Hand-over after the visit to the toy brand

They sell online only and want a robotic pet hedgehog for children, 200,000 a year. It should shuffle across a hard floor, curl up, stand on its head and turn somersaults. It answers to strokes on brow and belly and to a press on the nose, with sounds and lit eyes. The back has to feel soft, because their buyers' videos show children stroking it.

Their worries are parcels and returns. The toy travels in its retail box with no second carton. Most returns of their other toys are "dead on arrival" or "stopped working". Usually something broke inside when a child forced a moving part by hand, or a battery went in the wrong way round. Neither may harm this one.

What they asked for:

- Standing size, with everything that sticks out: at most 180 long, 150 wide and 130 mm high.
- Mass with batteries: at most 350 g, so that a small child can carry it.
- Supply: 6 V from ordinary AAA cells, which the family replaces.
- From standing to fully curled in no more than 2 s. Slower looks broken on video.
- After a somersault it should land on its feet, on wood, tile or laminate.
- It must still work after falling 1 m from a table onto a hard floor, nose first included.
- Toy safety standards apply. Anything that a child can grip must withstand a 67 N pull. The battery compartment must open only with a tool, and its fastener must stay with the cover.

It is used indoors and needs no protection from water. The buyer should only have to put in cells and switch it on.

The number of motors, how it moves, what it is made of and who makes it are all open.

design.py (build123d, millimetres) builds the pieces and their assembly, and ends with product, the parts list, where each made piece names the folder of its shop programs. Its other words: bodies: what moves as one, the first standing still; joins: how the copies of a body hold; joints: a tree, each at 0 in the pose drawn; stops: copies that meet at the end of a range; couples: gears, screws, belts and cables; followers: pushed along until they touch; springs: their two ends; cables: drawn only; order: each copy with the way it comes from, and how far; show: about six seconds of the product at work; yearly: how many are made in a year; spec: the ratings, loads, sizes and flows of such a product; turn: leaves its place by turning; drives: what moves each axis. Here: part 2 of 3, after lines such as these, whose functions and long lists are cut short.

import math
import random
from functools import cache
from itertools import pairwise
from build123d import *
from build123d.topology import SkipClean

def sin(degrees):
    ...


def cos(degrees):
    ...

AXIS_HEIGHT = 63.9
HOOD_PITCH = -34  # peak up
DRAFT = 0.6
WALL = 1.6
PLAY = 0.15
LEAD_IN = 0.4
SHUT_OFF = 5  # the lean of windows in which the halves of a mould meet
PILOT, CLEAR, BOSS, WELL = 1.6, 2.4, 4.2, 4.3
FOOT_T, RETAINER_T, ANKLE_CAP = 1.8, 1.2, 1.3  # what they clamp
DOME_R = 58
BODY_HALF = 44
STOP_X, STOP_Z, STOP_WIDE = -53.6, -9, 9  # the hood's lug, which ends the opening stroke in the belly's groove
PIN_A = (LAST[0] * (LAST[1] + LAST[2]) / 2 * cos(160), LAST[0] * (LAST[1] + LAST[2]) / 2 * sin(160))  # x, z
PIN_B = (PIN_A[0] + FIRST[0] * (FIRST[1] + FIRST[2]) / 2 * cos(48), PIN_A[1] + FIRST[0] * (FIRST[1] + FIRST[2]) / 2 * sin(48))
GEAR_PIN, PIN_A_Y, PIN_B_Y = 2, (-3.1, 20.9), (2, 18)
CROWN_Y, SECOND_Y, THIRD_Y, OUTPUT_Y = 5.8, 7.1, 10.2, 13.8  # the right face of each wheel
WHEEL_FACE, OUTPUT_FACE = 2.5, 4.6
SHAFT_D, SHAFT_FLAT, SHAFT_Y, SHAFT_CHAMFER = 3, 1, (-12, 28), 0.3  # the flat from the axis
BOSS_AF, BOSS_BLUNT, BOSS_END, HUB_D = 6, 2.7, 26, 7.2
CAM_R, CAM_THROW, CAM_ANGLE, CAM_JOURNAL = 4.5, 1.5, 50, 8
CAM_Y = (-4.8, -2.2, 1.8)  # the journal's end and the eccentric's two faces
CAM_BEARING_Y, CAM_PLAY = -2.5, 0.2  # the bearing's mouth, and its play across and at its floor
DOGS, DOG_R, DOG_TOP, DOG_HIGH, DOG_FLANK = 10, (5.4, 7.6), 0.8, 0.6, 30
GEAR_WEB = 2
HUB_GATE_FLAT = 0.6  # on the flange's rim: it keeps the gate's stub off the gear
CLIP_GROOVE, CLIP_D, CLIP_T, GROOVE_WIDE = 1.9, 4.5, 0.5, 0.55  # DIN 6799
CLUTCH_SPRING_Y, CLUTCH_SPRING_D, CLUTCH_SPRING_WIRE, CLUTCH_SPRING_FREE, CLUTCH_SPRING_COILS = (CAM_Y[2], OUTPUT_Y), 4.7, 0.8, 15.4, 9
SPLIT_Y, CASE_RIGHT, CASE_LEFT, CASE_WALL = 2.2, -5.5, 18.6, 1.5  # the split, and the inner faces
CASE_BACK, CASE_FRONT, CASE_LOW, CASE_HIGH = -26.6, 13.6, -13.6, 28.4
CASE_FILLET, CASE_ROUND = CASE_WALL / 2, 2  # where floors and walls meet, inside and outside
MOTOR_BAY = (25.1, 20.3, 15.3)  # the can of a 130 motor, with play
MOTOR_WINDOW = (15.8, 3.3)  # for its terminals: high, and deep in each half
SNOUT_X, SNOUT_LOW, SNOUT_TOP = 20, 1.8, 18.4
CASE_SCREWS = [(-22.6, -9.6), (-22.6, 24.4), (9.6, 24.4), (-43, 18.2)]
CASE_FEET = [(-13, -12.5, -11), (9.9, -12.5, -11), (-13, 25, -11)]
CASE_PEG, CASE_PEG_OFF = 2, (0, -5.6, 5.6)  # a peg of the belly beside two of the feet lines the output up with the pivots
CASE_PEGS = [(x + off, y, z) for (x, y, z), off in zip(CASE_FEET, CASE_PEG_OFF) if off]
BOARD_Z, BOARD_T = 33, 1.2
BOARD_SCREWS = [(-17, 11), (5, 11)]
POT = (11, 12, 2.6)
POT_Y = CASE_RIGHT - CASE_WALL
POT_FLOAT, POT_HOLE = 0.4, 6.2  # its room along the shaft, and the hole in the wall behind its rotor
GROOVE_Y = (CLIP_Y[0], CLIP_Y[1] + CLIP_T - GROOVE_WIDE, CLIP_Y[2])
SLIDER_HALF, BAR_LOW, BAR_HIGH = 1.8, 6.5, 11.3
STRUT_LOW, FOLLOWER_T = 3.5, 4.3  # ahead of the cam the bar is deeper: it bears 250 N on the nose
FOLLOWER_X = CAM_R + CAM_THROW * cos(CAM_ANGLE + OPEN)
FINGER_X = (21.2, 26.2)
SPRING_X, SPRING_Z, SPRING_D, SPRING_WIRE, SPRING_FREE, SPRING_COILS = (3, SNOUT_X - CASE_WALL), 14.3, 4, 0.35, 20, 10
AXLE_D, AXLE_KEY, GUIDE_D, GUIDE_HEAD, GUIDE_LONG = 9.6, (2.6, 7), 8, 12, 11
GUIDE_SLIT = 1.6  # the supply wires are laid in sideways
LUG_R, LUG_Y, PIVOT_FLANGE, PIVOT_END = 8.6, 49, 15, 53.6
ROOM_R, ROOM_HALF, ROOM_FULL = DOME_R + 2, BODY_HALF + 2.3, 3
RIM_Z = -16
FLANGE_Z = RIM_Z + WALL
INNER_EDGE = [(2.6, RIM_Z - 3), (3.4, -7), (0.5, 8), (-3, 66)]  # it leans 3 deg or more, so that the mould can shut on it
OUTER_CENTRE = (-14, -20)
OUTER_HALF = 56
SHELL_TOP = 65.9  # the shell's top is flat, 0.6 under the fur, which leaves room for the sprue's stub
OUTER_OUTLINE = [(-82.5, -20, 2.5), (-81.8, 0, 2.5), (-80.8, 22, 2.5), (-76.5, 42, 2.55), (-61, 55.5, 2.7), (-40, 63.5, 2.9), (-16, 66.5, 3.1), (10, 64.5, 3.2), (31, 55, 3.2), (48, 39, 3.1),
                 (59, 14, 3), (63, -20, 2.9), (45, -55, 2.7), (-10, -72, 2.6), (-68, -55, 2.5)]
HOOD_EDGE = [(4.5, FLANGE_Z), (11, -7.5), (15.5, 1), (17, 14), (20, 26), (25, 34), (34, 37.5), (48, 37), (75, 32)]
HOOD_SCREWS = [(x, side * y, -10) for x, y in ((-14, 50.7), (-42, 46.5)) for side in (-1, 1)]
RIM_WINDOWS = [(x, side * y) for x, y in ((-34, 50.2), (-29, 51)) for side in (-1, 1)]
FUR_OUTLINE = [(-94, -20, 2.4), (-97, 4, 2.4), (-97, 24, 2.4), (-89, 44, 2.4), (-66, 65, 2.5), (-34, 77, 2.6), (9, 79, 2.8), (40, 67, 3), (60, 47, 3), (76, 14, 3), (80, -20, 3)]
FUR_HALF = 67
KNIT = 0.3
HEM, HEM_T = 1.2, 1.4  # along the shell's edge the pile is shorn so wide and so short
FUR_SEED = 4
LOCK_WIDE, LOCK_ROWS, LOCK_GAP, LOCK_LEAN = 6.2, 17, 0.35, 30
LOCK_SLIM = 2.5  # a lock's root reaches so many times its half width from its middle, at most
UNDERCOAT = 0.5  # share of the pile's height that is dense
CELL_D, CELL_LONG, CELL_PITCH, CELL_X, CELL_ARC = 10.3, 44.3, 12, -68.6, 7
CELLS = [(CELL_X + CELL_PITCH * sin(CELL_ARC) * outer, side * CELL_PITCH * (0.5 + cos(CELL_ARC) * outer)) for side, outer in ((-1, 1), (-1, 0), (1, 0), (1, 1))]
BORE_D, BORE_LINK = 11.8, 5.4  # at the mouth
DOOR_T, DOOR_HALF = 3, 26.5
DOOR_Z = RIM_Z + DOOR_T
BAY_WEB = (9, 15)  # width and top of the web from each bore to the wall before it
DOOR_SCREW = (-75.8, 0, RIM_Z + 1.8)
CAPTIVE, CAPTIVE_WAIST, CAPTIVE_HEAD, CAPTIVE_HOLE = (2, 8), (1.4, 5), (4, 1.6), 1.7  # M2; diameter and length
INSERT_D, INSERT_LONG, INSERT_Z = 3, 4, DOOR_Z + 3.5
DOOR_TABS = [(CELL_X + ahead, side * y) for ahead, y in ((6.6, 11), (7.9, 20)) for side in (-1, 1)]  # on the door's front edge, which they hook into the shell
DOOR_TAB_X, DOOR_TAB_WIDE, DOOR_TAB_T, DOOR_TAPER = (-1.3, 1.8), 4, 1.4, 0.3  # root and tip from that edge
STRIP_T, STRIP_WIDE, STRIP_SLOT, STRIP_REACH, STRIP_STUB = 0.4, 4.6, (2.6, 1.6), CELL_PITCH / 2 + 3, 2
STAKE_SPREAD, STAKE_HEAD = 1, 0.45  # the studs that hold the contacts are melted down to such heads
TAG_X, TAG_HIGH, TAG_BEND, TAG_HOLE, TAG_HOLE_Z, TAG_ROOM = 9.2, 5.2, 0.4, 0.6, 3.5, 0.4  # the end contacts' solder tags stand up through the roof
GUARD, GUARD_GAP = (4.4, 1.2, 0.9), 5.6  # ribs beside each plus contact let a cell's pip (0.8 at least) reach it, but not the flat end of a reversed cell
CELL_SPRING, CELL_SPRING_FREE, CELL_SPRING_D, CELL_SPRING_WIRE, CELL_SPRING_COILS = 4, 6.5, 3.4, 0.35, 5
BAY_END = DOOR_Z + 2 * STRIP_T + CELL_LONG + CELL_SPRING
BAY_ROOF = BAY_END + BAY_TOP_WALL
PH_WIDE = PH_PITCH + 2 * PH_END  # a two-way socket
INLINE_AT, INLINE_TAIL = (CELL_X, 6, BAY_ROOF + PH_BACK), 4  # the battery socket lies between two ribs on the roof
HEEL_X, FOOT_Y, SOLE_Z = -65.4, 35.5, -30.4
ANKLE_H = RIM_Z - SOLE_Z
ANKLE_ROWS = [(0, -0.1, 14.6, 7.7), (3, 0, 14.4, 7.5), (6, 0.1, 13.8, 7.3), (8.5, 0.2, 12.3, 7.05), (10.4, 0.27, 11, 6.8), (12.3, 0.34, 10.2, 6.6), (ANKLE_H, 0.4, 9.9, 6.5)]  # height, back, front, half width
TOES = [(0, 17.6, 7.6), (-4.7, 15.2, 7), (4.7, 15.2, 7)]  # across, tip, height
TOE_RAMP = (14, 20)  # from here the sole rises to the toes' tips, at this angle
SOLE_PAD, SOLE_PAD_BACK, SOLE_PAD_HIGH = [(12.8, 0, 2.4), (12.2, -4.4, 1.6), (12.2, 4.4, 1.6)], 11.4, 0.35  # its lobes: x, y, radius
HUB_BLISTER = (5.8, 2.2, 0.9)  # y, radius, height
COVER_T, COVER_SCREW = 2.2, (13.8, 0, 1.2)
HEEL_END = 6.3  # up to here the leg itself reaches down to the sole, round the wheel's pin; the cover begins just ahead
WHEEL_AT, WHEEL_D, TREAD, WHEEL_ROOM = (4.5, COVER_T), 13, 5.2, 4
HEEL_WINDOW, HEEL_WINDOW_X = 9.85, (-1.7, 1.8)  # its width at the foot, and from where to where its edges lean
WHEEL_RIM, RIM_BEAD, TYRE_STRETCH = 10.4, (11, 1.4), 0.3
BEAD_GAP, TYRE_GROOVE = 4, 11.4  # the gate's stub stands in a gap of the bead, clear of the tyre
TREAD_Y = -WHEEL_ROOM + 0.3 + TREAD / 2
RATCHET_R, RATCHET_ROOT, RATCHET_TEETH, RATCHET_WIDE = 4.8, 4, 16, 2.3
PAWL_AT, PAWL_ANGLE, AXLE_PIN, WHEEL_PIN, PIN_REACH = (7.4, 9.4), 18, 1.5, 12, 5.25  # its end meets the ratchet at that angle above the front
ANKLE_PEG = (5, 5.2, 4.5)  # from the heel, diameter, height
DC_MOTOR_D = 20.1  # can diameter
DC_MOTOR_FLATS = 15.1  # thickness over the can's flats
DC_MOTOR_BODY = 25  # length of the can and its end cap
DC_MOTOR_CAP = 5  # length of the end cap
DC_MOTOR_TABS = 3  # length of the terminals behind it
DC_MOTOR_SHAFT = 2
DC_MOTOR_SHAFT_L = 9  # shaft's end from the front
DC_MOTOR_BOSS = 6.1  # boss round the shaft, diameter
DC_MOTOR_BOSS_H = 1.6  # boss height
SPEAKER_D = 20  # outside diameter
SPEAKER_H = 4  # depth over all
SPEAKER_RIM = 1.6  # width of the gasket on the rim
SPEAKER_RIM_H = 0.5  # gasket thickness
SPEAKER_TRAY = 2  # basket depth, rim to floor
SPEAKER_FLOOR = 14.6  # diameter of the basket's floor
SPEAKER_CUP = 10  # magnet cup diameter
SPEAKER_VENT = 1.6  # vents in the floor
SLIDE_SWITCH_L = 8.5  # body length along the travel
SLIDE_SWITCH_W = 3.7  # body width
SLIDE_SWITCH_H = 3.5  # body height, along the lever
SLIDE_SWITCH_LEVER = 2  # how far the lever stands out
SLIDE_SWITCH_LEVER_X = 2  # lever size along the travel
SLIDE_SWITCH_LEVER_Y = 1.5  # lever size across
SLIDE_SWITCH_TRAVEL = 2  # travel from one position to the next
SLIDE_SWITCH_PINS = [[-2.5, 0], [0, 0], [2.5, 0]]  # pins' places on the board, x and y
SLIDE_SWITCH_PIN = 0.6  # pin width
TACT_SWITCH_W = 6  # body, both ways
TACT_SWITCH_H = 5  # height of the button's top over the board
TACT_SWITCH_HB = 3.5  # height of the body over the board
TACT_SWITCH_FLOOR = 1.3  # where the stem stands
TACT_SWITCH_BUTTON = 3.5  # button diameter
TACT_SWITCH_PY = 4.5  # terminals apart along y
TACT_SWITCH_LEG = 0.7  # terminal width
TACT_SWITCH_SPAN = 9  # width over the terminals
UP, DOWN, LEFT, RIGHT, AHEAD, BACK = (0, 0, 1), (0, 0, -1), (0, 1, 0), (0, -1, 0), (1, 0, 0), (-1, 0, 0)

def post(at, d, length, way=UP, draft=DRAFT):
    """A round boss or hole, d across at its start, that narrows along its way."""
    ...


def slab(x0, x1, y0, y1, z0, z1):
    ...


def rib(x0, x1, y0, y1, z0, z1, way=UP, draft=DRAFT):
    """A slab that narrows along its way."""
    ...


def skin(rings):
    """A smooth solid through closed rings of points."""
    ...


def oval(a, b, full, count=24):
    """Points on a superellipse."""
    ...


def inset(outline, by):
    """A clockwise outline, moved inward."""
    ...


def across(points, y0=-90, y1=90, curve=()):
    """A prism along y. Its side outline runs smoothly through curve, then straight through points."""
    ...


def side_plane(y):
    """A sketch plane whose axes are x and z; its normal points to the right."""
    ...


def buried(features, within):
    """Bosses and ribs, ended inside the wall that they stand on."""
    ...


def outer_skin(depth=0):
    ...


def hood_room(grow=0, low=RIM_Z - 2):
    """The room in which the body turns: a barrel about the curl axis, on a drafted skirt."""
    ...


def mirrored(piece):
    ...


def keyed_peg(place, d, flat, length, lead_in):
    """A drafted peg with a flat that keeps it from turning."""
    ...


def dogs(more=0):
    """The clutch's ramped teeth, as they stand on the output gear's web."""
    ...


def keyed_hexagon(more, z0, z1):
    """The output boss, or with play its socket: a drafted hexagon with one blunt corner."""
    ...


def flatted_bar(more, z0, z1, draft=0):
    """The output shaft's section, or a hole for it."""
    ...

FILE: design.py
def make_clutch_hub():
    """A flange with seats for the dogs, the journal, and the hexagon boss."""
    journal, ceiling = CASE_LEFT + CASE_WALL + 0.3 - OUTPUT_Y, GEAR_WEB + DOG_HIGH
    with BuildPart() as hub:
        add(post((0, 0, GEAR_WEB), 2 * DOG_R[1], OUTPUT_FACE - GEAR_WEB, draft=0))
        add([post((0, 0, GEAR_WEB), 2 * DOG_R[0] + 0.4, DOG_HIGH, draft=0), *dogs(0.01)], mode=Mode.SUBTRACT)
        add(slab(DOG_R[1] - HUB_GATE_FLAT, DOG_R[1] + 1, -DOG_R[1], DOG_R[1], 0, OUTPUT_FACE), mode=Mode.SUBTRACT)
        add(post((0, 0, OUTPUT_FACE), HUB_D, journal - OUTPUT_FACE, draft=0.5))
        add(keyed_hexagon(0, journal, BOSS_END - OUTPUT_Y))
        chamfer(hub.edges().group_by(Axis.Z)[-1], LEAD_IN)
        add(flatted_bar(0.03, ceiling, 20, -0.5), mode=Mode.SUBTRACT)
    return hub.part


def make_output_shaft():
    r, (right, left) = SHAFT_D / 2, SHAFT_Y
    with BuildPart() as shaft:
        with BuildSketch(Plane.XZ):
            Polygon((0, right), (r - SHAFT_CHAMFER, right), (r, right + SHAFT_CHAMFER), (r, left - SHAFT_CHAMFER), (r - SHAFT_CHAMFER, left), (0, left), align=None)
            with Locations(*[(CLIP_GROOVE / 2, y) for y in GROOVE_Y]):
                Rectangle(r, GROOVE_WIDE, align=Align.MIN, mode=Mode.SUBTRACT)
        revolve(axis=Axis.Z)
        add(slab(SHAFT_FLAT, SHAFT_D, -r, r, right, left), mode=Mode.SUBTRACT)
    return shaft.part


def make_nose_cam():
    """The output's right journal, and the eccentric, on whose left face the clutch spring sits."""
    end, right, left = CAM_Y
    with BuildPart() as cam:
        add(post((0, 0, end), CAM_JOURNAL, right - end, draft=0))
        chamfer(cam.edges().sort_by(Axis.Z)[0], LEAD_IN)
        add(post((CAM_THROW * cos(CAM_ANGLE), -CAM_THROW * sin(CAM_ANGLE), right), 2 * CAM_R, left - right, draft=0))
        add(flatted_bar(-0.03, -10, 10), mode=Mode.SUBTRACT)
    return cam.part


def make_nose_slider():
    with BuildPart() as slider:
        add(across([(-9.5, BAR_LOW), (FOLLOWER_X, BAR_LOW), (FOLLOWER_X, -2), (FOLLOWER_X + FOLLOWER_T, -2), (FOLLOWER_X + FOLLOWER_T + 1, STRUT_LOW), (FINGER_X[0], STRUT_LOW), (FINGER_X[0], -2),
                    (FINGER_X[0] + 0.5, -2.8), (FINGER_X[1] - 0.5, -2.8), (FINGER_X[1], -2), (FINGER_X[1], BAR_HIGH), (SPRING_X[0], BAR_HIGH), (SPRING_X[0], SPRING_Z + 2.3),
                    (SPRING_X[0] - 2, SPRING_Z + 2.3), (SPRING_X[0] - 2.4, BAR_HIGH), (-9.5, BAR_HIGH)], -SLIDER_HALF, SLIDER_HALF))
        add(post((SPRING_X[0], 0, SPRING_Z), SPRING_D - 2 * SPRING_WIRE - 0.3, 3, AHEAD, 5))
    return slider.part


def case_tray(x0, x1, z0, z1, y, radius=3, floor=0):
    """A rounded block from the split out to y, with draft; floor is the radius round its far face."""
    with BuildPart() as tray:
        with BuildSketch(side_plane(SPLIT_Y)):
            with Locations(((x0 + x1) / 2, (z0 + z1) / 2)):
                RectangleRounded(x1 - x0, z1 - z0, radius)
        extrude(amount=SPLIT_Y - y, taper=DRAFT)
        if floor:
            fillet(tray.edges().group_by(Axis.Y)[-1 if y > SPLIT_Y else 0], floor)
    return tray.part


def motor_window(side):
    """For the motor's terminals, in the back wall of one half."""
    (high, deep), back, (_, axis) = MOTOR_WINDOW, CASE_BACK - MOTOR_BAY[0], PIN_A
    return rib(back - CASE_WALL - 0.3, back + 2, SPLIT_Y, SPLIT_Y + side * deep, axis - high / 2, axis + high / 2, (0, side, 0), SHUT_OFF)


def case_half(side):
    """What both halves have: the gear bay, the motor bay, the slider's snout and the screw bosses. side is 1 for the left."""
    inner, wall = (CASE_LEFT if side > 0 else CASE_RIGHT), CASE_WALL
    long, high, thick = MOTOR_BAY
    motor_y, (_, axis) = SPLIT_Y + side * thick / 2, PIN_A
    with BuildPart() as gear_bay:  # with a screw boss in three corners
        with BuildSketch(side_plane(SPLIT_Y)):
            with Locations(((CASE_BACK + CASE_FRONT) / 2, (CASE_LOW + CASE_HIGH) / 2)):
                Rectangle(CASE_FRONT - CASE_BACK - 2 * wall, CASE_HIGH - CASE_LOW - 2 * wall)
            with Locations(*[(x + math.copysign(1, x), z + math.copysign(1, z)) for x, z in CASE_SCREWS[:3]]):
                Rectangle(BOSS + 2.4, BOSS + 2.4, mode=Mode.SUBTRACT)
            fillet(vertices(), 1.5)
        extrude(amount=SPLIT_Y - inner, taper=DRAFT)
        fillet(gear_bay.faces().sort_by(Axis((0, 0, 0), (0, side, 0)))[-1].edges(), CASE_FILLET)
    with BuildPart() as half:
        add(case_tray(CASE_BACK, CASE_FRONT, CASE_LOW, CASE_HIGH, inner + side * wall, floor=CASE_ROUND))
        add(case_tray(CASE_BACK - long - wall, CASE_BACK + 6, axis - high / 2 - wall, axis + high / 2 + wall, inner - wall if side < 0 else motor_y + wall, 2.4, CASE_ROUND))
        if side > 0:  # here the motor bay is the lower one
            fillet([edge for edge in half.edges(Select.NEW) if edge.center().Y > SPLIT_Y + 1], CASE_FILLET)
        add(case_tray(CASE_FRONT - 4, SNOUT_X, SNOUT_LOW, SNOUT_TOP, SPLIT_Y + wall if side > 0 else -SPLIT_Y - wall, 1.5))
        add([gear_bay.part, case_tray(CASE_BACK - long, CASE_BACK, axis - high / 2, axis + high / 2, motor_y, 0.9, CASE_FILLET)], mode=Mode.SUBTRACT)
        add(post((CASE_BACK - 1, SPLIT_Y, axis), DC_MOTOR_BOSS + 0.1, 3, AHEAD, 0), mode=Mode.SUBTRACT)
        add(motor_window(side), mode=Mode.SUBTRACT)
        for x, z in CASE_SCREWS:
            end = inner + side * wall if x > CASE_BACK or side < 0 else motor_y + wall
            if x < CASE_BACK:
                add(post((x, SPLIT_Y, z), BOSS + 0.8, abs(end - SPLIT_Y), (0, side, 0)))
            add(post((x, SPLIT_Y, z), PILOT if side > 0 else CLEAR + 0.2, 12 if side < 0 else min(end - SPLIT_Y - wall, 11), (0, side, 0)), mode=Mode.SUBTRACT)
        for (x, y, z), off in zip(CASE_FEET, CASE_PEG_OFF):
            if y * side > 0:
                add(rib(x + min(off, 0) - 3.2, x + max(off, 0) + 3.2, inner + side * 0.2, y + side * 3, z, z + FOOT_T, (0, side, 0), 0.5))
        for (x, y, z), d in [(at, CLEAR) for at in CASE_FEET] + [(at, CASE_PEG + 0.05) for at in CASE_PEGS]:
            if y * side > 0:
                add([post((x, y, z - 1), d, 4, draft=0), slab(x - d / 2, x + d / 2, y, y + side * 4, z - 1, z + 3)], mode=Mode.SUBTRACT)
    return half.part


def make_case_right():
    with BuildPart() as case:
        add(case_half(-1))
        add(rib(CASE_FRONT - 3, SPRING_X[1] + 0.03, -SPLIT_Y, SPLIT_Y, BAR_HIGH, SPRING_Z + SPRING_D / 2 + 0.3, RIGHT), mode=Mode.SUBTRACT)  # the spring's seat
        add(rib(CASE_FRONT - 3, SNOUT_X + 1, -SLIDER_HALF - PLAY, SPLIT_Y, STRUT_LOW - PLAY, BAR_HIGH + PLAY, RIGHT), mode=Mode.SUBTRACT)
        add(rib(-7.5, PIN_B[0], CASE_RIGHT, SPLIT_Y, BAR_LOW - 1.6, PIN_B[1], LEFT, 0.5))  # the slider's rear guide
        add(rib(-10, -3, -SLIDER_HALF - PLAY, SPLIT_Y, BAR_LOW - PLAY, BAR_HIGH + PLAY, RIGHT), mode=Mode.SUBTRACT)
        for (x, z), top, depth in ((PIN_A, SPLIT_Y, SPLIT_Y - PIN_A_Y[0]), (PIN_B, SECOND_Y - 0.1, SECOND_Y - 0.1 - PIN_B_Y[0])):
            add(post((x, top, z), BOSS, top - CASE_RIGHT, RIGHT, -DRAFT))
            add(post((x, top, z), GEAR_PIN - 0.03, depth, RIGHT, 0), mode=Mode.SUBTRACT)
        add(post((0, CASE_RIGHT, 0), CAM_JOURNAL + CAM_PLAY + 2 * CASE_WALL, CAM_BEARING_Y - CASE_RIGHT, LEFT))  # the cam's bearing
        add(rib(CASE_BACK + CASE_WALL / 2, CASE_FRONT - CASE_WALL / 2, CASE_RIGHT, CAM_BEARING_Y, -CASE_WALL / 2, CASE_WALL / 2, LEFT))  # it backs the bearing, in line with the nose
        add([post((0, CAM_Y[0] - CAM_PLAY, 0), CAM_JOURNAL + CAM_PLAY, 3, LEFT, 0), post((0, -10, 0), POT_HOLE, 6, LEFT, 0)], mode=Mode.SUBTRACT)
        # The potentiometer rides on the shaft and bears none of its load: these ribs only keep it from turning, with more play than the journal has.
        add([slab(side * (POT[0] / 2 + PLAY), side * (POT[0] / 2 + PLAY + 1.2), POT_Y - POT[2], POT_Y, -5, 5) for side in (-1, 1)])
    return case.part


def make_case_left():
    outside = CASE_LEFT + CASE_WALL
    with BuildPart() as case:
        add(case_half(1))
        add(post((PIN_A[0], outside, PIN_A[1]), BOSS + 0.2, 2.1, LEFT, 0))
        add(post((PIN_A[0], CASE_LEFT, PIN_A[1]), GEAR_PIN + 0.05, 2.5, LEFT, 0), mode=Mode.SUBTRACT)
        add(post((PIN_B[0], OUTPUT_Y - 0.15, PIN_B[1]), BOSS - 0.4, CASE_LEFT - OUTPUT_Y + 0.15, LEFT, -DRAFT))
        add(post((PIN_B[0], OUTPUT_Y - 0.15, PIN_B[1]), GEAR_PIN + 0.05, 5, LEFT, 0), mode=Mode.SUBTRACT)
        add(post((0, CASE_LEFT - 1, 0), HUB_D + 0.2, 4, LEFT, 0), mode=Mode.SUBTRACT)
        add(slab(-42, -34, 9, 13, PIN_A[1] - 3, PIN_A[1] + 3), mode=Mode.SUBTRACT)  # window over the motor
        for x, y in BOARD_SCREWS:
            add(post((x, y, CASE_HIGH - 1), BOSS + 0.4, BOARD_Z - CASE_HIGH + 1))
            add(post((x, y, BOARD_Z), PILOT, 5.4, DOWN), mode=Mode.SUBTRACT)
    return case.part


def make_drive_axle():
    start = CASE_LEFT + CASE_WALL + 0.5
    with BuildPart() as axle:
        add(post((0, 0, LUG_Y), AXLE_D, LUG_Y - start, DOWN, 0.5))
        chamfer(axle.edges().sort_by(Axis.Z)[0], LEAD_IN)
        add([post((0, 0, LUG_Y), PIVOT_FLANGE, WALL, draft=0), post((0, 0, LUG_Y), AXLE_D, PIVOT_END - LUG_Y)])
        add(slab(-AXLE_KEY[1], 0, -AXLE_KEY[0] / 2, AXLE_KEY[0] / 2, ROOM_HALF + 0.2, LUG_Y))
        add([keyed_hexagon(0.15, start, SHAFT_Y[1] + 0.5), post((0, 0, PIVOT_END), AXLE_D - 3, PIVOT_END - SHAFT_Y[1] - 2, DOWN)], mode=Mode.SUBTRACT)
        add(post((0, 0, start), HUB_D + 0.3, 1.1, draft=45), mode=Mode.SUBTRACT)  # lead-in
    return axle.part


def guide_slit(more=0):
    return rib(-GUIDE_SLIT / 2 - more, GUIDE_SLIT / 2 + more, -9, 0, -LUG_Y - 1, GUIDE_LONG - BODY_HALF + 1, draft=0.5)


def make_wire_guide():
    shoulder = BODY_HALF + 0.1
    with BuildPart() as guide:
        add(post((0, 0, -shoulder), GUIDE_D, GUIDE_LONG, draft=0.5))
        chamfer(guide.edges().sort_by(Axis.Z)[-1], LEAD_IN)
        add([post((0, 0, -LUG_Y), GUIDE_HEAD, LUG_Y - shoulder), post((0, 0, -LUG_Y), GUIDE_HEAD, PIVOT_END - LUG_Y, DOWN), post((0, 0, -LUG_Y), PIVOT_FLANGE, WALL, DOWN, 0)])
        add(slab(-AXLE_KEY[1], 0, -AXLE_KEY[0] / 2, AXLE_KEY[0] / 2, -ROOM_HALF - 0.2, -LUG_Y))
        add([post((0, 0, -shoulder - WALL), GUIDE_HEAD - 3, 10, DOWN, -DRAFT), post((0, 0, -shoulder - WALL), GUIDE_D - 2.8, 14)], mode=Mode.SUBTRACT)
        add(rib(-2.2, 2.2, -8, 0, -PIVOT_END - 1, -LUG_Y), mode=Mode.SUBTRACT)  # the supply wires leave upward
        add(guide_slit(), mode=Mode.SUBTRACT)
    return guide.part


# ---------------------------------------------------------------- hood: shells, battery bay, rear feet

def cell_link(k):
    """Midway between cell k and the next, with x towards the next."""
    (x0, y0), (x1, y1) = CELLS[k], CELLS[k + 1]
    return Location(((x0 + x1) / 2, (y0 + y1) / 2, 0), math.degrees(math.atan2(y1 - y0, x1 - x0)))


def bores(grow, z0, z1):
    """The cells' bores and the slots between them, or their outside."""
    links = [rib(-CELL_PITCH / 2, CELL_PITCH / 2, -BORE_LINK / 2 - 0.3 - grow, BORE_LINK / 2 + 0.3 + grow, z0, z1, draft=0.5).moved(cell_link(k)) for k in range(len(CELLS) - 1)]
    return post((*CELLS[0], z0), BORE_D + 2 * grow, z1 - z0, draft=0.55).fuse(*links, *(post((*cell, z0), BORE_D + 2 * grow, z1 - z0, draft=0.55) for cell in CELLS[1:]))


def door_outline(grow=0):
    with BuildSketch() as outline:
        with BuildLine():
            for middle, end in ((CELL_X + 6, CELL_X + 9.3), (CELL_X - 7.6, CELL_X - 3.4)):
                ThreePointArc((end, -DOOR_HALF), (middle, 0), (end, DOOR_HALF))
            for side in (-1, 1):
                Line((CELL_X + 9.3, side * DOOR_HALF), (CELL_X - 3.4, side * DOOR_HALF))
        make_face()
        fillet(vertices(), 4.2)
        with Locations(DOOR_SCREW[:2]):
            Circle(3.3)
        if grow:
            offset(amount=grow, kind=Kind.INTERSECTION)
    return outline.sketch


def stud(z, way, staked):
    """The stud for a contact, as moulded or with its head."""
    (long, wide), head = [size - 0.1 for size in STRIP_SLOT], [size + STAKE_SPREAD for size in STRIP_SLOT]
    area = lambda a, b: (a - b) * b + math.pi * b ** 2 / 4
    with BuildPart() as stake:
        with BuildSketch(Plane((0, 0, z), x_dir=LEFT, z_dir=way)):
            SlotOverall(long, wide)
        extrude(amount=STRIP_T + (0 if staked else STAKE_HEAD * area(*head) / area(long, wide)))
        if staked:
            with BuildSketch(Plane((0, 0, z), x_dir=LEFT, z_dir=way).offset(STRIP_T)):
                SlotOverall(*head)
            extrude(amount=STAKE_HEAD)
    return stake.part


def door_slot(x, y):
    half = DOOR_TAB_WIDE / 2 + 0.25
    return slab(x + DOOR_TAB_X[0], x + DOOR_TAB_X[1] + 2, y - half, y + half, DOOR_Z - DOOR_TAB_T - 0.05, DOOR_Z + 0.7)


def guards(z, up, link, end):
    """The two ribs beside the plus contact at that end of a link."""
    (long, wide, high), x = GUARD, end * CELL_PITCH / 2
    return [slab(x - long / 2, x + long / 2, side * GUARD_GAP / 2, side * (GUARD_GAP / 2 + wide), z, z + up * high).moved(cell_link(link)) for side in (-1, 1)]


def end_places():
    """Of the plus and the minus end contact."""
    return [Pos(0, 0, BAY_END - STRIP_T) * cell_link(k) * Rot(0, 0, turn) for k, turn in ((0, 180), (2, 0))]


def tag_slot():
    return slab(TAG_X - TAG_ROOM, TAG_X + STRIP_T + TAG_ROOM, -STRIP_WIDE / 2 - 0.3, STRIP_WIDE / 2 + 0.3, STRIP_T, TAG_HIGH)


def inner_front():
    """All that lies before the inner shell's front edge, but for its pivot lugs."""
    return across(INNER_EDGE + [(90, 66), (90, INNER_EDGE[0][1])]) - post((0, -95, 0), 2 * LUG_R - 0.5, 190, LEFT, 0)


def ankle_peg(more=0):
    back, d, high = ANKLE_PEG
    return keyed_peg(Plane((back, 0, ANKLE_H)), d + more, d / 2 - 0.6 + more / 2, high, not more)


def foot_place(side):
    return Pos(HEEL_X, side * FOOT_Y, SOLE_Z)


def make_inner_shell(staked=True):
    with BuildPart() as shell:
        add(hood_room(WALL, RIM_Z + 0.5))
        add(outer_skin() & slab(-90, 20, -70, 70, RIM_Z, FLANGE_Z))
        pad = across([(-LUG_R - 0.1, FLANGE_Z), (0.2 - LUG_R, 0), (LUG_R - 0.2, 0), (LUG_R - 0.2, FLANGE_Z)]) + post((0, -90, 0), 2 * LUG_R - 0.4, 180, LEFT, 0)
        add([pad & rib(-20, 20, side * (ROOM_HALF - 1), side * (LUG_Y + 0.07), FLANGE_Z, LUG_R) for side in (-1, 1)])  # pivot lugs
        add(bores(1.2, DOOR_Z, BAY_ROOF))
        add([rib(x, x + BORE_D, y - BAY_WEB[0] / 2, y + BAY_WEB[0] / 2, DOOR_Z, BAY_WEB[1]) for x, y in CELLS])
        add([slab(CELL_X + side * (PH_WIDE / 2 - 0.02), CELL_X + side * (PH_WIDE / 2 + 1.2), INLINE_AT[1] - 3.5, INLINE_AT[1] + 3.5, BAY_ROOF, BAY_ROOF + 3) for side in (-1, 1)])
        extrude(Pos(0, 0, FLANGE_Z) * door_outline(1.3), DOOR_Z + 1.4 - FLANGE_Z)
        add(post((*DOOR_SCREW[:2], DOOR_Z), 2 * INSERT_D + 0.4, INSERT_Z + INSERT_LONG - DOOR_Z))
        add([post((x, y, FLANGE_Z), WELL + 2.2, z + WALL + 1 - FLANGE_Z) for x, y, z in HOOD_SCREWS])
        add([post((HEEL_X + ANKLE_PEG[0], side * FOOT_Y, FLANGE_Z), ANKLE_PEG[1] + 2.8, ANKLE_PEG[2] + ANKLE_CAP - WALL) for side in (-1, 1)])
        add([rib(x - 0.7, x + 0.7, side * (ROOM_HALF - 4), side * (ROOM_HALF + 3.6), FLANGE_Z, 14) for x in (-19.5, -24) for side in (-1, 1)])
        add([rib(0.4 - LUG_R, 1.8 - LUG_R, side * (ROOM_HALF - 1), side * (LUG_Y - 0.2), 0, 14) for side in (-1, 1)])
        add(hood_room(), mode=Mode.SUBTRACT)
        add(inner_front(), mode=Mode.SUBTRACT)
        add(rib(-ROOM_R - 1, STOP_X, -STOP_WIDE / 2, STOP_WIDE / 2, RIM_Z, STOP_Z))
        add(rib(-ROOM_R + 0.5, STOP_X - 1.4, -STOP_WIDE / 2 + 1.4, STOP_WIDE / 2 - 1.4, RIM_Z, STOP_Z - 1.4), mode=Mode.SUBTRACT)
        add(bores(0, DOOR_Z, BAY_END), mode=Mode.SUBTRACT)
        add([stud(BAY_END, DOWN, staked).moved(cell_link(k)) for k in range(len(CELLS) - 1)])
        add(guards(BAY_END, -1, 0, -1) + guards(BAY_END, -1, 1, 1))
        add([tag_slot().moved(place) for place in end_places()], mode=Mode.SUBTRACT)
        extrude(Pos(0, 0, RIM_Z) * door_outline(PLAY), DOOR_T, mode=Mode.SUBTRACT)
        add([post((*DOOR_SCREW[:2], DOOR_Z), CLEAR, 4, draft=0), post((*DOOR_SCREW[:2], INSERT_Z), INSERT_D - 0.08, INSERT_LONG, draft=0)], mode=Mode.SUBTRACT)
        add([door_slot(*tab) for tab in DOOR_TABS], mode=Mode.SUBTRACT)
        for x, y, z in HOOD_SCREWS:
            add([post((x, y, z), WELL, z - RIM_Z, DOWN, -DRAFT), post((x, y, z), CLEAR, 4, draft=0), post((x, y, z + WALL), BOSS + 0.15, 2, draft=0)], mode=Mode.SUBTRACT)
        add([slab(x - 1.8, x + 1.8, y - 1.4, y + 1.4, RIM_Z, FLANGE_Z) for x, y in RIM_WINDOWS], mode=Mode.SUBTRACT)
        for side in (-1, 1):
            add([ankle_peg(0.1).moved(foot_place(side)), post((HEEL_X + ANKLE_PEG[0], side * FOOT_Y, RIM_Z), CLEAR, 8, draft=0)], mode=Mode.SUBTRACT)
        for side, d in ((-1, GUIDE_HEAD), (1, AXLE_D)):  # the notched pivot holes
            add([post((0, side * 40, 0), d + 0.1, 12, (0, side, 0), 0), slab(-AXLE_KEY[1] - 0.1, 0, side * 40, side * 52, -AXLE_KEY[0] / 2 - 0.05, AXLE_KEY[0] / 2 + 0.05)], mode=Mode.SUBTRACT)
    return shell.part


def hood_edge(grow):
    return inset([(-99, FLANGE_Z), *HOOD_EDGE, (99, 30)], -grow)[1:-1]


def hood_opening(grow=0, skirt=0):
    """All that lies before the hood's front edge and under its rim, or under a skirt that hangs from the rim."""
    edge = hood_edge(grow)
    x, z = edge[0]
    return across([(99, 30), (99, -99), (-99, -99), (-99, z - skirt), *([(x, z - skirt)] if skirt else [])], curve=edge)


def flat_topped(depth=0):
    """The outer shell's outside, or what lies so deep under it."""
    return outer_skin(depth).split(Plane.XY.offset(SHELL_TOP - depth), Keep.BOTTOM)

def make_outer_shell():
    with BuildPart() as shell:
        add(flat_topped())
        add(flat_topped(WALL), mode=Mode.SUBTRACT)
        add(hood_opening(KNIT), mode=Mode.SUBTRACT)  # room for the fur's hem
        inside = []
        for x, y, z in HOOD_SCREWS:
            half = BOSS / 2 + 0.3 if abs(y) > OUTER_HALF - 6 else 1  # a boss close to the wall is joined to it fully
            inside += [post((x, y, z + WALL), BOSS, 55, draft=-0.5), rib(x - half, x + half, y, math.copysign(60, y), z + WALL + 1.2, 45, DOWN, 0.5)]
        inside += [rib(x - 1.05, x + 1.05, y - math.copysign(1.8, y), math.copysign(60, y), FLANGE_Z + KNIT + 0.1, 36, DOWN, 0.5) for x, y in RIM_WINDOWS]
        add(buried(inside, outer_skin(WALL / 2)))
        add([slab(x - 0.55, x + 0.55, y - 1.1, y + 1.2, RIM_Z + 0.4, FLANGE_Z + KNIT + 0.2) for x, y in RIM_WINDOWS])  # tabs that line it up on the rim
        add([post((x, y, z + WALL), PILOT, 12) for x, y, z in HOOD_SCREWS], mode=Mode.SUBTRACT)
    return shell.part


def make_battery_door(staked=True):
    (root, tip), low = DOOR_TAB_X, DOOR_Z - DOOR_TAB_T
    tab = across([(root, low), (tip, low), (tip, DOOR_Z - 0.45), (tip - 1.2, DOOR_Z), (root, DOOR_Z)], -DOOR_TAB_WIDE / 2, DOOR_TAB_WIDE / 2)
    with BuildPart() as door:
        loft([Pos(0, 0, z) * door_outline(grow) for z, grow in ((RIM_Z, 0), (low, 0), (DOOR_Z, -DOOR_TAPER))], ruled=True)  # its edge leans in, so that it can swing
        with Locations(*DOOR_TABS):
            add(tab)
        add([stud(DOOR_Z, UP, staked).moved(cell_link(k)) for k in (0, 2)])
        add(guards(DOOR_Z, 1, 0, 1) + guards(DOOR_Z, 1, 2, 1))
        add([post(DOOR_SCREW, WELL, 3, DOWN, 0), post(DOOR_SCREW, CAPTIVE_HOLE, 3, draft=0)], mode=Mode.SUBTRACT)
    return door.part


def make_bridge_contact():
    with BuildPart() as strip:
        with BuildSketch():
            RectangleRounded(2 * STRIP_REACH, STRIP_WIDE, 1)
            SlotOverall(*STRIP_SLOT, rotation=90, mode=Mode.SUBTRACT)
        extrude(amount=STRIP_T)
    return strip.part


def make_end_contact():
    top = STRIP_T + TAG_HIGH
    with BuildPart() as strip:
        with BuildSketch(Plane.XZ):
            Polygon((-STRIP_STUB, 0), (TAG_X + STRIP_T, 0), (TAG_X + STRIP_T, top), (TAG_X, top), (TAG_X, STRIP_T), (-STRIP_STUB, STRIP_T), align=None)
            fillet(vertices().sort_by_distance((TAG_X, STRIP_T))[0], TAG_BEND)
            fillet(vertices().sort_by_distance((TAG_X + STRIP_T, 0))[0], TAG_BEND + STRIP_T)
        extrude(amount=STRIP_WIDE / 2, both=True)
        fillet(strip.edges().filter_by(Axis.Z).group_by(Axis.X)[0] + strip.edges().filter_by(Axis.X).group_by(Axis.Z)[-1], 1)
        with BuildSketch():
            SlotOverall(*STRIP_SLOT, rotation=90)
        extrude(amount=STRIP_T, mode=Mode.SUBTRACT)
        add(post((TAG_X, 0, STRIP_T + TAG_HOLE_Z), TAG_HOLE, STRIP_T, AHEAD, 0), mode=Mode.SUBTRACT)
    return strip.part


def coil(d, wire, length):
    with BuildPart() as spring:
        with BuildSketch():
            Circle(d / 2)
            Circle(d / 2 - wire, mode=Mode.SUBTRACT)
        extrude(amount=length)
    return spring.part


def make_cell_spring():
    return coil(CELL_SPRING_D, CELL_SPRING_WIRE, CELL_SPRING)


def make_clutch_spring():
    return coil(CLUTCH_SPRING_D, CLUTCH_SPRING_WIRE, CLUTCH_SPRING_Y[1] - CLUTCH_SPRING_Y[0])


def make_nose_spring():
    return coil(SPRING_D, SPRING_WIRE, SPRING_X[1] - SPRING_X[0])


@cache
def foot_body():
    """The right rear foot with its ankle and three toes; the left side, +y, faces the other foot."""
    with BuildPart() as foot:
        add(skin([[((back + front) / 2 + u, v, z) for u, v in oval((front - back) / 2, half, 3.5)] for z, back, front, half in ANKLE_ROWS]))
        for y, tip, high in TOES:
            with BuildPart() as toe:
                with BuildSketch():
                    with Locations((tip - 4.8, y)):
                        RectangleRounded(9.6, 5.4 + (y == 0) * 0.6, 2.6)
                extrude(amount=high, taper=1.5)
                fillet(toe.edges().group_by(Axis.Z)[-1], 2.2)
    return foot.part


def toe_ramp():
    """What is cut from under the toes."""
    x, slope = TOE_RAMP[0], math.tan(math.radians(TOE_RAMP[1]))
    return across([(x - 2, -2 * slope), (x + 4, 4 * slope), (x + 4, -2 * slope)], -10, 10)


def pin_bed(at, more):
    return post((at[0], -PIN_REACH, at[1]), AXLE_PIN + more, 2 * PIN_REACH, LEFT, 0)


def wheel_room():
    """For the wheel and its ratchet arm; it is open at the heel."""
    (x, z), (u, w), r = WHEEL_AT, PAWL_AT, WHEEL_D / 2 + 0.5
    side = [(x - r, -1), (x - r, z + 4.5), (x - 3.15, z + 6.3), (x - 3, ANKLE_H - 1.4), (u + 1.3, ANKLE_H - 1.4), (u + 2.2, w + 0.5), (x + r - 0.5, z + 4.6), (x + r, z + 2.2), (x + r + 0.1, -1)]
    window = rib(*HEEL_WINDOW_X, -HEEL_WINDOW / 2, HEEL_WINDOW / 2, -1, ANKLE_H, draft=SHUT_OFF)
    return across(side) & (window + rib(0.5, 20, -WHEEL_ROOM - 0.12, WHEEL_ROOM + 0.12, -1, ANKLE_H, draft=0.5))


def make_right_rear_leg():
    (x, z), (u, w), (blister_y, blister_r, blister_high), half = WHEEL_AT, PAWL_AT, HUB_BLISTER, WHEEL_PIN / 2
    blister = Solid.make_sphere(blister_r, Plane((x, blister_y, blister_r - blister_high))) & slab(-5, 25, -10, 10, -2, 0)
    with BuildPart() as leg:
        add(foot_body())
        add(blister)
        add(slab(HEEL_END, 25, -10, 10, -1, COVER_T), mode=Mode.SUBTRACT)
        add(ankle_peg())
        add(wheel_room(), mode=Mode.SUBTRACT)
        add(rib(u - AXLE_PIN / 2 - 0.2, u + AXLE_PIN / 2 + 0.2, -PIN_REACH - 0.15, PIN_REACH + 0.15, COVER_T - 0.5, w, draft=0.5), mode=Mode.SUBTRACT)  # grooves for the ratchet arm's stubs
        add([post((x, half + 0.1, z), AXLE_PIN - 0.03, half, RIGHT, 0), post((x, 0, z), AXLE_PIN + 0.05, 10, RIGHT, 0)], mode=Mode.SUBTRACT)  # the wheel's pin comes from outside; the blind inner hole grips it
        add(pin_bed(PAWL_AT, 0.2), mode=Mode.SUBTRACT)
        add(post((*COVER_SCREW[:2], COVER_T), 1.1, 3.7), mode=Mode.SUBTRACT)
        add(post((ANKLE_PEG[0], 0, ANKLE_H + ANKLE_PEG[2]), PILOT, ANKLE_PEG[2] + 0.8, DOWN), mode=Mode.SUBTRACT)
    return leg.part


def make_left_rear_leg():
    return mirrored(make_right_rear_leg())


def make_right_foot_cover():
    (x, _), (u, w) = WHEEL_AT, PAWL_AT
    with BuildPart() as cover:
        add(foot_body() & slab(HEEL_END + 0.1, 25, -10, 10, -1, COVER_T))
        with BuildSketch():  # the pad under the toes
            for lobe_x, lobe_y, radius in SOLE_PAD:
                with Locations((lobe_x, lobe_y)):
                    Circle(radius)
            with Locations((SOLE_PAD_BACK, 0)):
                Rectangle(1.4, 10, align=(Align.MIN, Align.CENTER))
                Rectangle(2, 14, align=(Align.MAX, Align.CENTER), mode=Mode.SUBTRACT)
        extrude(amount=-SOLE_PAD_HIGH)
        add(toe_ramp(), mode=Mode.SUBTRACT)
        add([rib(u - AXLE_PIN / 2 - 0.1, u + AXLE_PIN / 2 + 0.1, side * (WHEEL_ROOM + 0.05), side * (PIN_REACH + 0.05), COVER_T - 0.1, w - AXLE_PIN / 2 - 0.1, draft=0.5) for side in (-1, 1)])  # posts that keep the stubs up
        with BuildSketch(Plane.XY.offset(-1)):  # the wheel's window, with a shorter one for the ratchet
            with Locations((x, -WHEEL_ROOM + (TREAD + 0.6) / 2)):
                RectangleRounded(WHEEL_D + 0.7, TREAD + 0.6, 0.6)
            with Locations((x - 1, WHEEL_ROOM - 2)):
                RectangleRounded(2 * RATCHET_R + 2.6, 4, 0.6)
        extrude(amount=COVER_T + 1, mode=Mode.SUBTRACT)
        add([post(COVER_SCREW, 3, 3, DOWN, 0), post(COVER_SCREW, 1.7, 3, draft=0)], mode=Mode.SUBTRACT)
    return cover.part


def make_left_foot_cover():
    return mirrored(make_right_foot_cover())


def make_right_wheel():
    outer = -WHEEL_ROOM + 0.3
    with BuildPart() as wheel:
        add(post((0, outer, 0), WHEEL_RIM, TREAD, LEFT, 0))
        chamfer(wheel.edges().filter_by(GeomType.CIRCLE), 0.3)
        add(post((0, TREAD_Y - RIM_BEAD[1] / 2, 0), *RIM_BEAD, LEFT, 0) - slab(0, WHEEL_D, -TREAD, TREAD, -BEAD_GAP / 2, BEAD_GAP / 2))  # it keeps the tyre on
        add(post((0, outer, 0), WHEEL_RIM - 3, TREAD - 1.5, LEFT, 2) - post((0, outer, 0), 3.5, TREAD, LEFT, -2), mode=Mode.SUBTRACT)
        teeth = [(r * cos(a), r * sin(a)) for k in range(RATCHET_TEETH) for r, share in ((RATCHET_R, 0), (RATCHET_ROOT, 0), (RATCHET_R, 0.85)) for a in [PAWL_ANGLE + 360 * (k + share) / RATCHET_TEETH]]
        add(across(teeth, outer + TREAD, outer + TREAD + RATCHET_WIDE))
        add(post((0, -6, 0), AXLE_PIN + 0.12, 12, LEFT, 0), mode=Mode.SUBTRACT)
    return wheel.part


def make_left_wheel():
    return mirrored(make_right_wheel())


def make_tyre():
    """Its bore is drawn as moulded; it is stretched over the wheel's rim."""
    with BuildPart() as tyre:
        Cylinder(WHEEL_D / 2, TREAD - 0.4)
        fillet(tyre.edges().filter_by(GeomType.CIRCLE), 0.8)
        Cylinder((WHEEL_RIM - TYRE_STRETCH) / 2, TREAD, mode=Mode.SUBTRACT)
        Cylinder(TYRE_GROOVE / 2, RIM_BEAD[1] + 0.2, mode=Mode.SUBTRACT)
    return tyre.part


def make_right_ratchet_arm():
    """It hangs against the ratchet by its weight; rolling back drives a tooth against its end."""
    x, z = WHEEL_AT[0] - PAWL_AT[0], WHEEL_AT[1] - PAWL_AT[1]
    at = lambda radius, angle: (x + radius * cos(PAWL_ANGLE + angle), z + radius * sin(PAWL_ANGLE + angle))
    with BuildPart() as arm:
        add(post((0, -PIN_REACH + 0.1, 0), AXLE_PIN, 2 * PIN_REACH - 0.2, LEFT, 0))
        add(across([(-0.9, -0.5), (-0.6, 0.9), (0.7, 0.9), at(RATCHET_R + 1.5, 20), at(RATCHET_R + 0.7, 1.5), at(RATCHET_ROOT + 0.1, 1.5), at(RATCHET_R + 0.2, 20)], WHEEL_ROOM - RATCHET_WIDE + 0.2, WHEEL_ROOM - 0.2))
    return arm.part


def make_left_ratchet_arm():
    return mirrored(make_right_ratchet_arm())


# ---------------------------------------------------------------- fur

@cache
def polar(outline):
    return sorted((math.atan2(z - OUTER_CENTRE[1], x - OUTER_CENTRE[0]), math.dist((x, z), OUTER_CENTRE), full) for x, z, full in outline if z >= OUTER_CENTRE[1])


def reach(outline, half, point):
    """Where the ray from the outer shell's centre through a point meets the barrel of that outline."""
    x, y, z = point.X - OUTER_CENTRE[0], point.Y, max(point.Z - OUTER_CENTRE[1], 0)
    angle = math.atan2(z, x)
    a, b = next((a, b) for a, b in pairwise(polar(tuple(outline))) if b[0] >= angle)
    radius, full = (p + (q - p) * (angle - a[0]) / (b[0] - a[0]) for p, q in zip(a[1:], b[1:]))
    k = ((math.hypot(x, z) / radius) ** full + (abs(y) / half) ** full) ** (-1 / full)
    return Vector(OUTER_CENTRE[0] + k * x, k * y, OUTER_CENTRE[1] + k * z)


@cache
def locks():
    """The undercoat's corners, its cells, the tip of each cell's lock, and its hem. Rows of locks arch from rim to rim, from the brow to the tail; at the brow they stand up as a crest."""
    dice = random.Random(FUR_SEED)
    middle, tail = Vector(OUTER_CENTRE[0], 0, FLANGE_Z + HEM), Vector(-1, 0, 0)
    side = []
    for k in range(48):
        spot = Edge.make_spline([(x, 0, max(z, middle.Z)) for x, z in hood_edge(HEM)]) @ (k / 48)
        ways = [spot + (0, y / 2, 0) for y in range(2 * OUTER_HALF)]
        side += [p for p in ways if (reach(OUTER_OUTLINE, OUTER_HALF, p) - middle).length > (p - middle).length][-1:]
    brow = Edge.make_spline([Vector(p.X, -p.Y, p.Z) for p in side[::3]] + side[::3][::-1])

    def pile(share, down, height):
        front = (brow @ min(max(share, 0), 1) - middle).normalized()
        span = front.get_angle(tail)
        low = reach(OUTER_OUTLINE, OUTER_HALF, middle + (front * sin(span * (1 - down)) + tail * sin(span * down)).normalized() * DOME_R)
        hair = reach(FUR_OUTLINE, FUR_HALF, low) - low
        point = low + hair.normalized() * max(hair.length * height, 2.5)
        floor = (2.5 - AXIS_HEIGHT + point.X * sin(HOOD_PITCH)) / cos(HOOD_PITCH)  # the floor presses the tail's hair up
        return Vector(point.X, point.Y, max(point.Z, floor) if height or 0 < share < 1 else middle.Z)

    roots, rows = [], []
    for row in range(LOCK_ROWS):
        down = max(row - 0.55, 0) / (LOCK_ROWS - 1)
        arch = sum((a - b).length for a, b in pairwise(pile(k / 12, down, UNDERCOAT) for k in range(13)))
        count = max(round(arch / LOCK_WIDE * (1.1 if row < 2 else 1)), 2)
        rows.append(range(len(roots), len(roots) + count + 1))
        for k in range(count + 1):
            inside = 0 < k < count and 0 < row < LOCK_ROWS - 1
            roots.append(((k + inside * dice.uniform(-0.15, 0.15)) / count, down + inside * dice.uniform(-0.14, 0.14) / LOCK_ROWS, inside * UNDERCOAT))
    cells = []
    for front, back in pairwise(rows):
        i, j = front[0], back[0]
        while i < front[-1] or j < back[-1]:
            ahead = j == back[-1] or i < front[-1] and roots[i][0] + roots[i + 1][0] < roots[j][0] + roots[j + 1][0]
            cells.append((i, i + 1, j) if ahead else (i, j + 1, j))
            i, j = i + ahead, j + (not ahead)
    corners, tips = [pile(*root) for root in roots], []
    for cell in cells:
        share, down, dense = (sum(roots[i][n] for i in cell) / 3 for n in range(3))
        crest = max(0, 1 - down * LOCK_ROWS / 3.5) * min(1, 2.2 * sin(180 * share) ** 3)
        lean = dice.uniform(0.75, 1.1) * (1 - 1.15 * crest) * min(1, 4 * (1 - down))
        tip = pile(share + dice.uniform(-0.004, 0.004), down + lean / LOCK_ROWS, dice.uniform(0.88, 1.05) * (1 if crest > 0.3 else 0.6 + 0.4 * dense / UNDERCOAT))
        normal, level = plane(*(corners[i] for i in cell))
        tip += normal * max(0, 3 + level - normal.dot(tip))
        upright = sum((corners[i] for i in cell), Vector()) / 3 + normal * (normal.dot(tip) - level)
        while min(plane(corners[i], corners[j], tip)[0].dot(normal) for i, j in pairwise(cell + cell[:1])) < -sin(LOCK_LEAN):
            tip += (upright - tip) * 0.05
        tips.append(tip)
    border = [*rows[0], *(r[-1] for r in rows[1:-1]), *rows[-1][::-1], *(r[0] for r in rows[-2:0:-1])]
    return corners + [middle + (0, 0, 1)], cells, tips, [(b, a, len(corners)) for a, b in pairwise(border + border[:1])]


def plane(a, b, c, depth=0):
    normal = (b - a).cross(c - a).normalized()
    return normal, normal.dot(a) - depth


def meet(*planes):
    """The point that three planes share."""
    (a, p), (b, q), (c, r) = planes
    return (b.cross(c) * p + c.cross(a) * q + a.cross(b) * r) / a.dot(b.cross(c))


@cache
def undercoat(depth):
    """The undercoat's corners, so deep under its surface."""
    corners, cells, _, hem = locks()
    normals = [[] for _ in corners]
    for cell in cells + hem:
        for i in cell:
            normals[i].append(plane(*(corners[k] for k in cell))[0])
    moved = []
    for corner, around in zip(corners, normals):
        way = around[0]
        for _ in range(30):
            way += min(around, key=way.dot)
        way = way.normalized()
        moved.append(corner - way * depth / max(min(map(way.dot, around)), 0.6))
    return moved


@cache
def fur_body(depth=0):
    """All that the fur fills, or what lies so deep under its hair and over its knit; that goes on down past the rim."""
    corners, cells, tips, hem = locks()
    under = undercoat(depth)
    faces = [Face(Wire.make_polygon([under[i] for i in cell])) for cell in hem]
    for cell, tip in zip(cells, tips):
        a, b, c = (corners[i] for i in cell)
        sides = (b - c).length, (c - a).length, (a - b).length
        heart, room = (a * sides[0] + b * sides[1] + c * sides[2]) / sum(sides), (b - a).cross(c - a).length / sum(sides)
        ground = Wire.make_polygon([under[i] for i in cell])
        if room < 1.3:
            faces.append(Face(ground))
            continue
        root = [heart + (p - heart) * min(1 - LOCK_GAP / room, LOCK_SLIM * room / (p - heart).length) for p in (a, b, c)]
        flanks = [plane(p, q, tip, depth) for p, q in pairwise(root + root[:1])]
        root = [meet(plane(*(under[i] for i in cell)), p, q) for p, q in pairwise(flanks[-1:] + flanks)]
        normal, middle = plane(*(under[i] for i in cell))[0], sum(root, Vector()) / 3
        while min(normal.cross(under[j] - under[i]).normalized().dot(p - under[i]) for p in root for i, j in pairwise(cell + cell[:1])) < 0.1:
            root = [middle + (p - middle) * 0.95 for p in root]
        faces += [Face(ground, [Wire.make_polygon(root)]), *(Face(Wire.make_polygon([p, q, meet(*flanks)])) for p, q in pairwise(root + root[:1]))]
    with SkipClean():
        shorn = outer_skin(depth - HEM_T) - hood_opening(depth, 6 * (depth > 0))
        return Solid(Shell(faces)).fuse(shorn).cut(outer_skin(-depth)).solids().sort_by(SortBy.VOLUME)[-1]


def make_fur():
    """A cap of long-pile plush, glued over the outer shell. Its hem is turned under the rim, where the two shells clamp it."""
    hem = (outer_skin(-KNIT / 2) - outer_skin(WALL) - hood_opening()) & slab(-99, 99, -99, 99, FLANGE_Z - 1, FLANGE_Z + KNIT)
    with SkipClean(), BuildPart() as fur:
        add(fur_body())
        add(fur_body(KNIT), mode=Mode.SUBTRACT)
        add(hem)
    return fur.part


# ---------------------------------------------------------------- bought parts


def motor_can(width, top, length):
    with BuildSketch(Plane.XY.offset(top)) as outline:
        Circle(width / 2)
        Rectangle(width + 1, DC_MOTOR_FLATS + width - DC_MOTOR_D, mode=Mode.INTERSECT)
    return extrude(outline.sketch, -length)


def make_dc_motor_motor():
    top = Align.CENTER, Align.CENTER, Align.MAX
    with BuildPart() as motor:
        add(motor_can(DC_MOTOR_D, 0, DC_MOTOR_BODY - DC_MOTOR_CAP))
        fillet(motor.faces().sort_by(Axis.Z)[-1].edges(), 0.9)  # the can is drawn from sheet
        add(motor_can(DC_MOTOR_D - 1, DC_MOTOR_CAP - DC_MOTOR_BODY, DC_MOTOR_CAP))  # plastic end cap
        Cylinder(DC_MOTOR_BOSS / 2, DC_MOTOR_BOSS_H, align=(Align.CENTER, Align.CENTER, Align.MIN))
        Cylinder(DC_MOTOR_SHAFT / 2 + 0.02, 2 * DC_MOTOR_BOSS_H + 2, mode=Mode.SUBTRACT)
        with Locations((0, 0, -DC_MOTOR_BODY)):
            Cylinder(DC_MOTOR_BOSS / 2, DC_MOTOR_TABS / 2, align=top)  # rear bearing
        with Locations((-DC_MOTOR_D * 0.33, 0, -DC_MOTOR_BODY), (DC_MOTOR_D * 0.33, 0, -DC_MOTOR_BODY)):
            Box(0.4, DC_MOTOR_D * 0.1, DC_MOTOR_TABS, align=top)  # terminals
    return motor.part


def make_dc_motor_shaft():
    with BuildPart() as shaft:
        with Locations((0, 0, -DC_MOTOR_BOSS_H - 0.9)):
            Cylinder(DC_MOTOR_SHAFT / 2, DC_MOTOR_SHAFT_L + DC_MOTOR_BOSS_H + 0.9, align=(Align.CENTER, Align.CENTER, Align.MIN))
        chamfer(shaft.edges().group_by(Axis.Z)[-1], 0.2)
    return shaft.part


def make_speaker_basket():
    a, b, g = SPEAKER_D / 2 - SPEAKER_RIM - 0.8, SPEAKER_FLOOR / 2, -SPEAKER_RIM_H
    with BuildPart() as basket:
        with BuildSketch(Plane.XZ):  # 0.5 mm sheet, pressed to a tray with a flat rim
            with BuildLine():
                Polyline((0, -SPEAKER_TRAY), (b, -SPEAKER_TRAY), (a, g), (SPEAKER_D / 2, g), (SPEAKER_D / 2, g - 0.5), (a + 0.5, g - 0.5), (b + 0.4, -SPEAKER_TRAY - 0.5), (0, -SPEAKER_TRAY - 0.5), close=True)
            make_face()
        revolve(axis=Axis.Z)
        with PolarLocations((SPEAKER_CUP + SPEAKER_FLOOR) / 4, 6):
            Cylinder(SPEAKER_VENT / 2, 100, mode=Mode.SUBTRACT)
        with Locations((0, 0, -SPEAKER_H)):
            Cylinder(SPEAKER_CUP / 2, SPEAKER_H - SPEAKER_TRAY, align=(Align.CENTER, Align.CENTER, Align.MIN))  # the magnet in its cup
        fillet(basket.edges().group_by(Axis.Z)[0], 0.5)
    return basket.part


def make_speaker_cone():
    a, g, c = SPEAKER_D / 2 - SPEAKER_RIM, -SPEAKER_RIM_H, SPEAKER_CUP * 0.36
    roll, low = 0.07 * SPEAKER_D, -SPEAKER_TRAY + 0.6
    with BuildPart() as cone:
        with BuildSketch(Plane.XZ):  # rim, roll, cone and dome: one curve drawn twice, 0.25 mm apart
            with BuildLine():
                for up in (0, 0.25):
                    Line((a - 0.02, g + up), (a - 0.8, g + up))
                    ThreePointArc((a - 0.8, g + up), (a - 0.8 - roll / 2, g + up + 0.1 * roll), (a - 0.8 - roll, g + up))
                    Line((a - 0.8 - roll, g + up), (c, low + up))
                    ThreePointArc((c, low + up), (c / 2, low + up + 0.19 * c), (0, low + up + 0.25 * c))
                Line((a - 0.02, g), (a - 0.02, g + 0.25))
                Line((0, low + 0.25 * c), (0, low + 0.25 * c + 0.25))
            make_face()
        revolve(axis=Axis.Z)
    return cone.part


def make_speaker_gasket():
    with BuildPart() as gasket:
        Cylinder(SPEAKER_D / 2, SPEAKER_RIM_H, align=(Align.CENTER, Align.CENTER, Align.MAX))
        Cylinder(SPEAKER_D / 2 - SPEAKER_RIM, SPEAKER_RIM_H, align=(Align.CENTER, Align.CENTER, Align.MAX), mode=Mode.SUBTRACT)
    return gasket.part


def make_speaker_terminals():
    wide = (SPEAKER_FLOOR - SPEAKER_CUP) / 2 - 0.6
    with BuildPart() as terminals:
        with Locations((0, -(SPEAKER_FLOOR + SPEAKER_CUP) / 4, -SPEAKER_TRAY - 0.5)):
            Box(SPEAKER_CUP * 0.38, wide, 0.6, align=(Align.CENTER, Align.CENTER, Align.MAX))
        with Locations((-SPEAKER_CUP * 0.1, -(SPEAKER_FLOOR + SPEAKER_CUP) / 4, -SPEAKER_TRAY - 1.1), (SPEAKER_CUP * 0.1, -(SPEAKER_FLOOR + SPEAKER_CUP) / 4, -SPEAKER_TRAY - 1.1)):
            Cylinder(min(wide, SPEAKER_CUP * 0.2) * 0.4, 0.2, align=(Align.CENTER, Align.CENTER, Align.MAX))  # solder
    return terminals.part


def make_slide_switch_body():
    with BuildPart() as body:
        with Locations((0, 0, SLIDE_SWITCH_H / 2)):
            Box(SLIDE_SWITCH_L - 0.4, SLIDE_SWITCH_W - 0.4, SLIDE_SWITCH_H)  # base
            with Locations((0, 0, 0.4)):
                Box(SLIDE_SWITCH_L, SLIDE_SWITCH_W, SLIDE_SWITCH_H - 0.8)  # steel frame folded round it
            with Locations((0, 0, SLIDE_SWITCH_H / 2)):
                Box(SLIDE_SWITCH_LEVER_X + SLIDE_SWITCH_TRAVEL + 0.2, SLIDE_SWITCH_LEVER_Y + 0.2, 2, mode=Mode.SUBTRACT)
        with Locations(*[(x, y, -1.2) for x, y in SLIDE_SWITCH_PINS]):
            Box(SLIDE_SWITCH_PIN, 0.4, 4)
    return body.part


def make_slide_switch_lever():
    with BuildPart() as lever:
        with Locations((-SLIDE_SWITCH_TRAVEL / 2, 0, SLIDE_SWITCH_H / 2)):
            with Locations((0, 0, SLIDE_SWITCH_H / 2 - 0.95)):
                Box(SLIDE_SWITCH_LEVER_X, SLIDE_SWITCH_LEVER_Y, SLIDE_SWITCH_LEVER + 0.95, align=(Align.CENTER, Align.CENTER, Align.MIN))
    return lever.part


def make_tact_switch_body():
    side = TACT_SWITCH_W / 2
    leg = [(side - 0.3, 1), (side - 0.3, 1.3), (side + 0.7, 1.3), (side + 0.7, 0.3), (TACT_SWITCH_SPAN / 2, 0.3), (TACT_SWITCH_SPAN / 2, 0), (side + 0.4, 0), (side + 0.4, 1)]
    with BuildPart() as body:
        with Locations((0, 0, (TACT_SWITCH_HB - 0.4) / 2)):
            Box(TACT_SWITCH_W, TACT_SWITCH_W, TACT_SWITCH_HB - 0.4)
        with Locations((0, 0, TACT_SWITCH_HB - 0.2)):
            Box(TACT_SWITCH_W - 0.3, TACT_SWITCH_W - 0.3, 0.4)  # the steel cover
        with Locations(*[(s * 0.38 * TACT_SWITCH_W, t * 0.38 * TACT_SWITCH_W, TACT_SWITCH_HB + 0.1) for s in (-1, 1) for t in (-1, 1)]):
            Cylinder(0.07 * TACT_SWITCH_W, 0.2)  # the pegs that rivet it on
        with Locations((0, 0, TACT_SWITCH_HB)):
            Cylinder(TACT_SWITCH_BUTTON / 2 + 0.1, 2 * (TACT_SWITCH_HB - TACT_SWITCH_FLOOR), mode=Mode.SUBTRACT)
        for y in (-TACT_SWITCH_PY / 2, TACT_SWITCH_PY / 2):
            with BuildSketch(Plane.XZ.offset(y)):
                with BuildLine():
                    Polyline(*leg, close=True)
                make_face()
                mirror(about=Plane.YZ)
            extrude(amount=TACT_SWITCH_LEG / 2, both=True)
    return body.part


def make_tact_switch_button():
    with BuildPart() as button:
        with Locations((0, 0, TACT_SWITCH_FLOOR)):
            Cylinder(TACT_SWITCH_BUTTON / 2, TACT_SWITCH_H - TACT_SWITCH_FLOOR, align=(Align.CENTER, Align.CENTER, Align.MIN))
        chamfer(button.faces().sort_by(Axis.Z)[-1].edges(), 0.15)
    return button.part
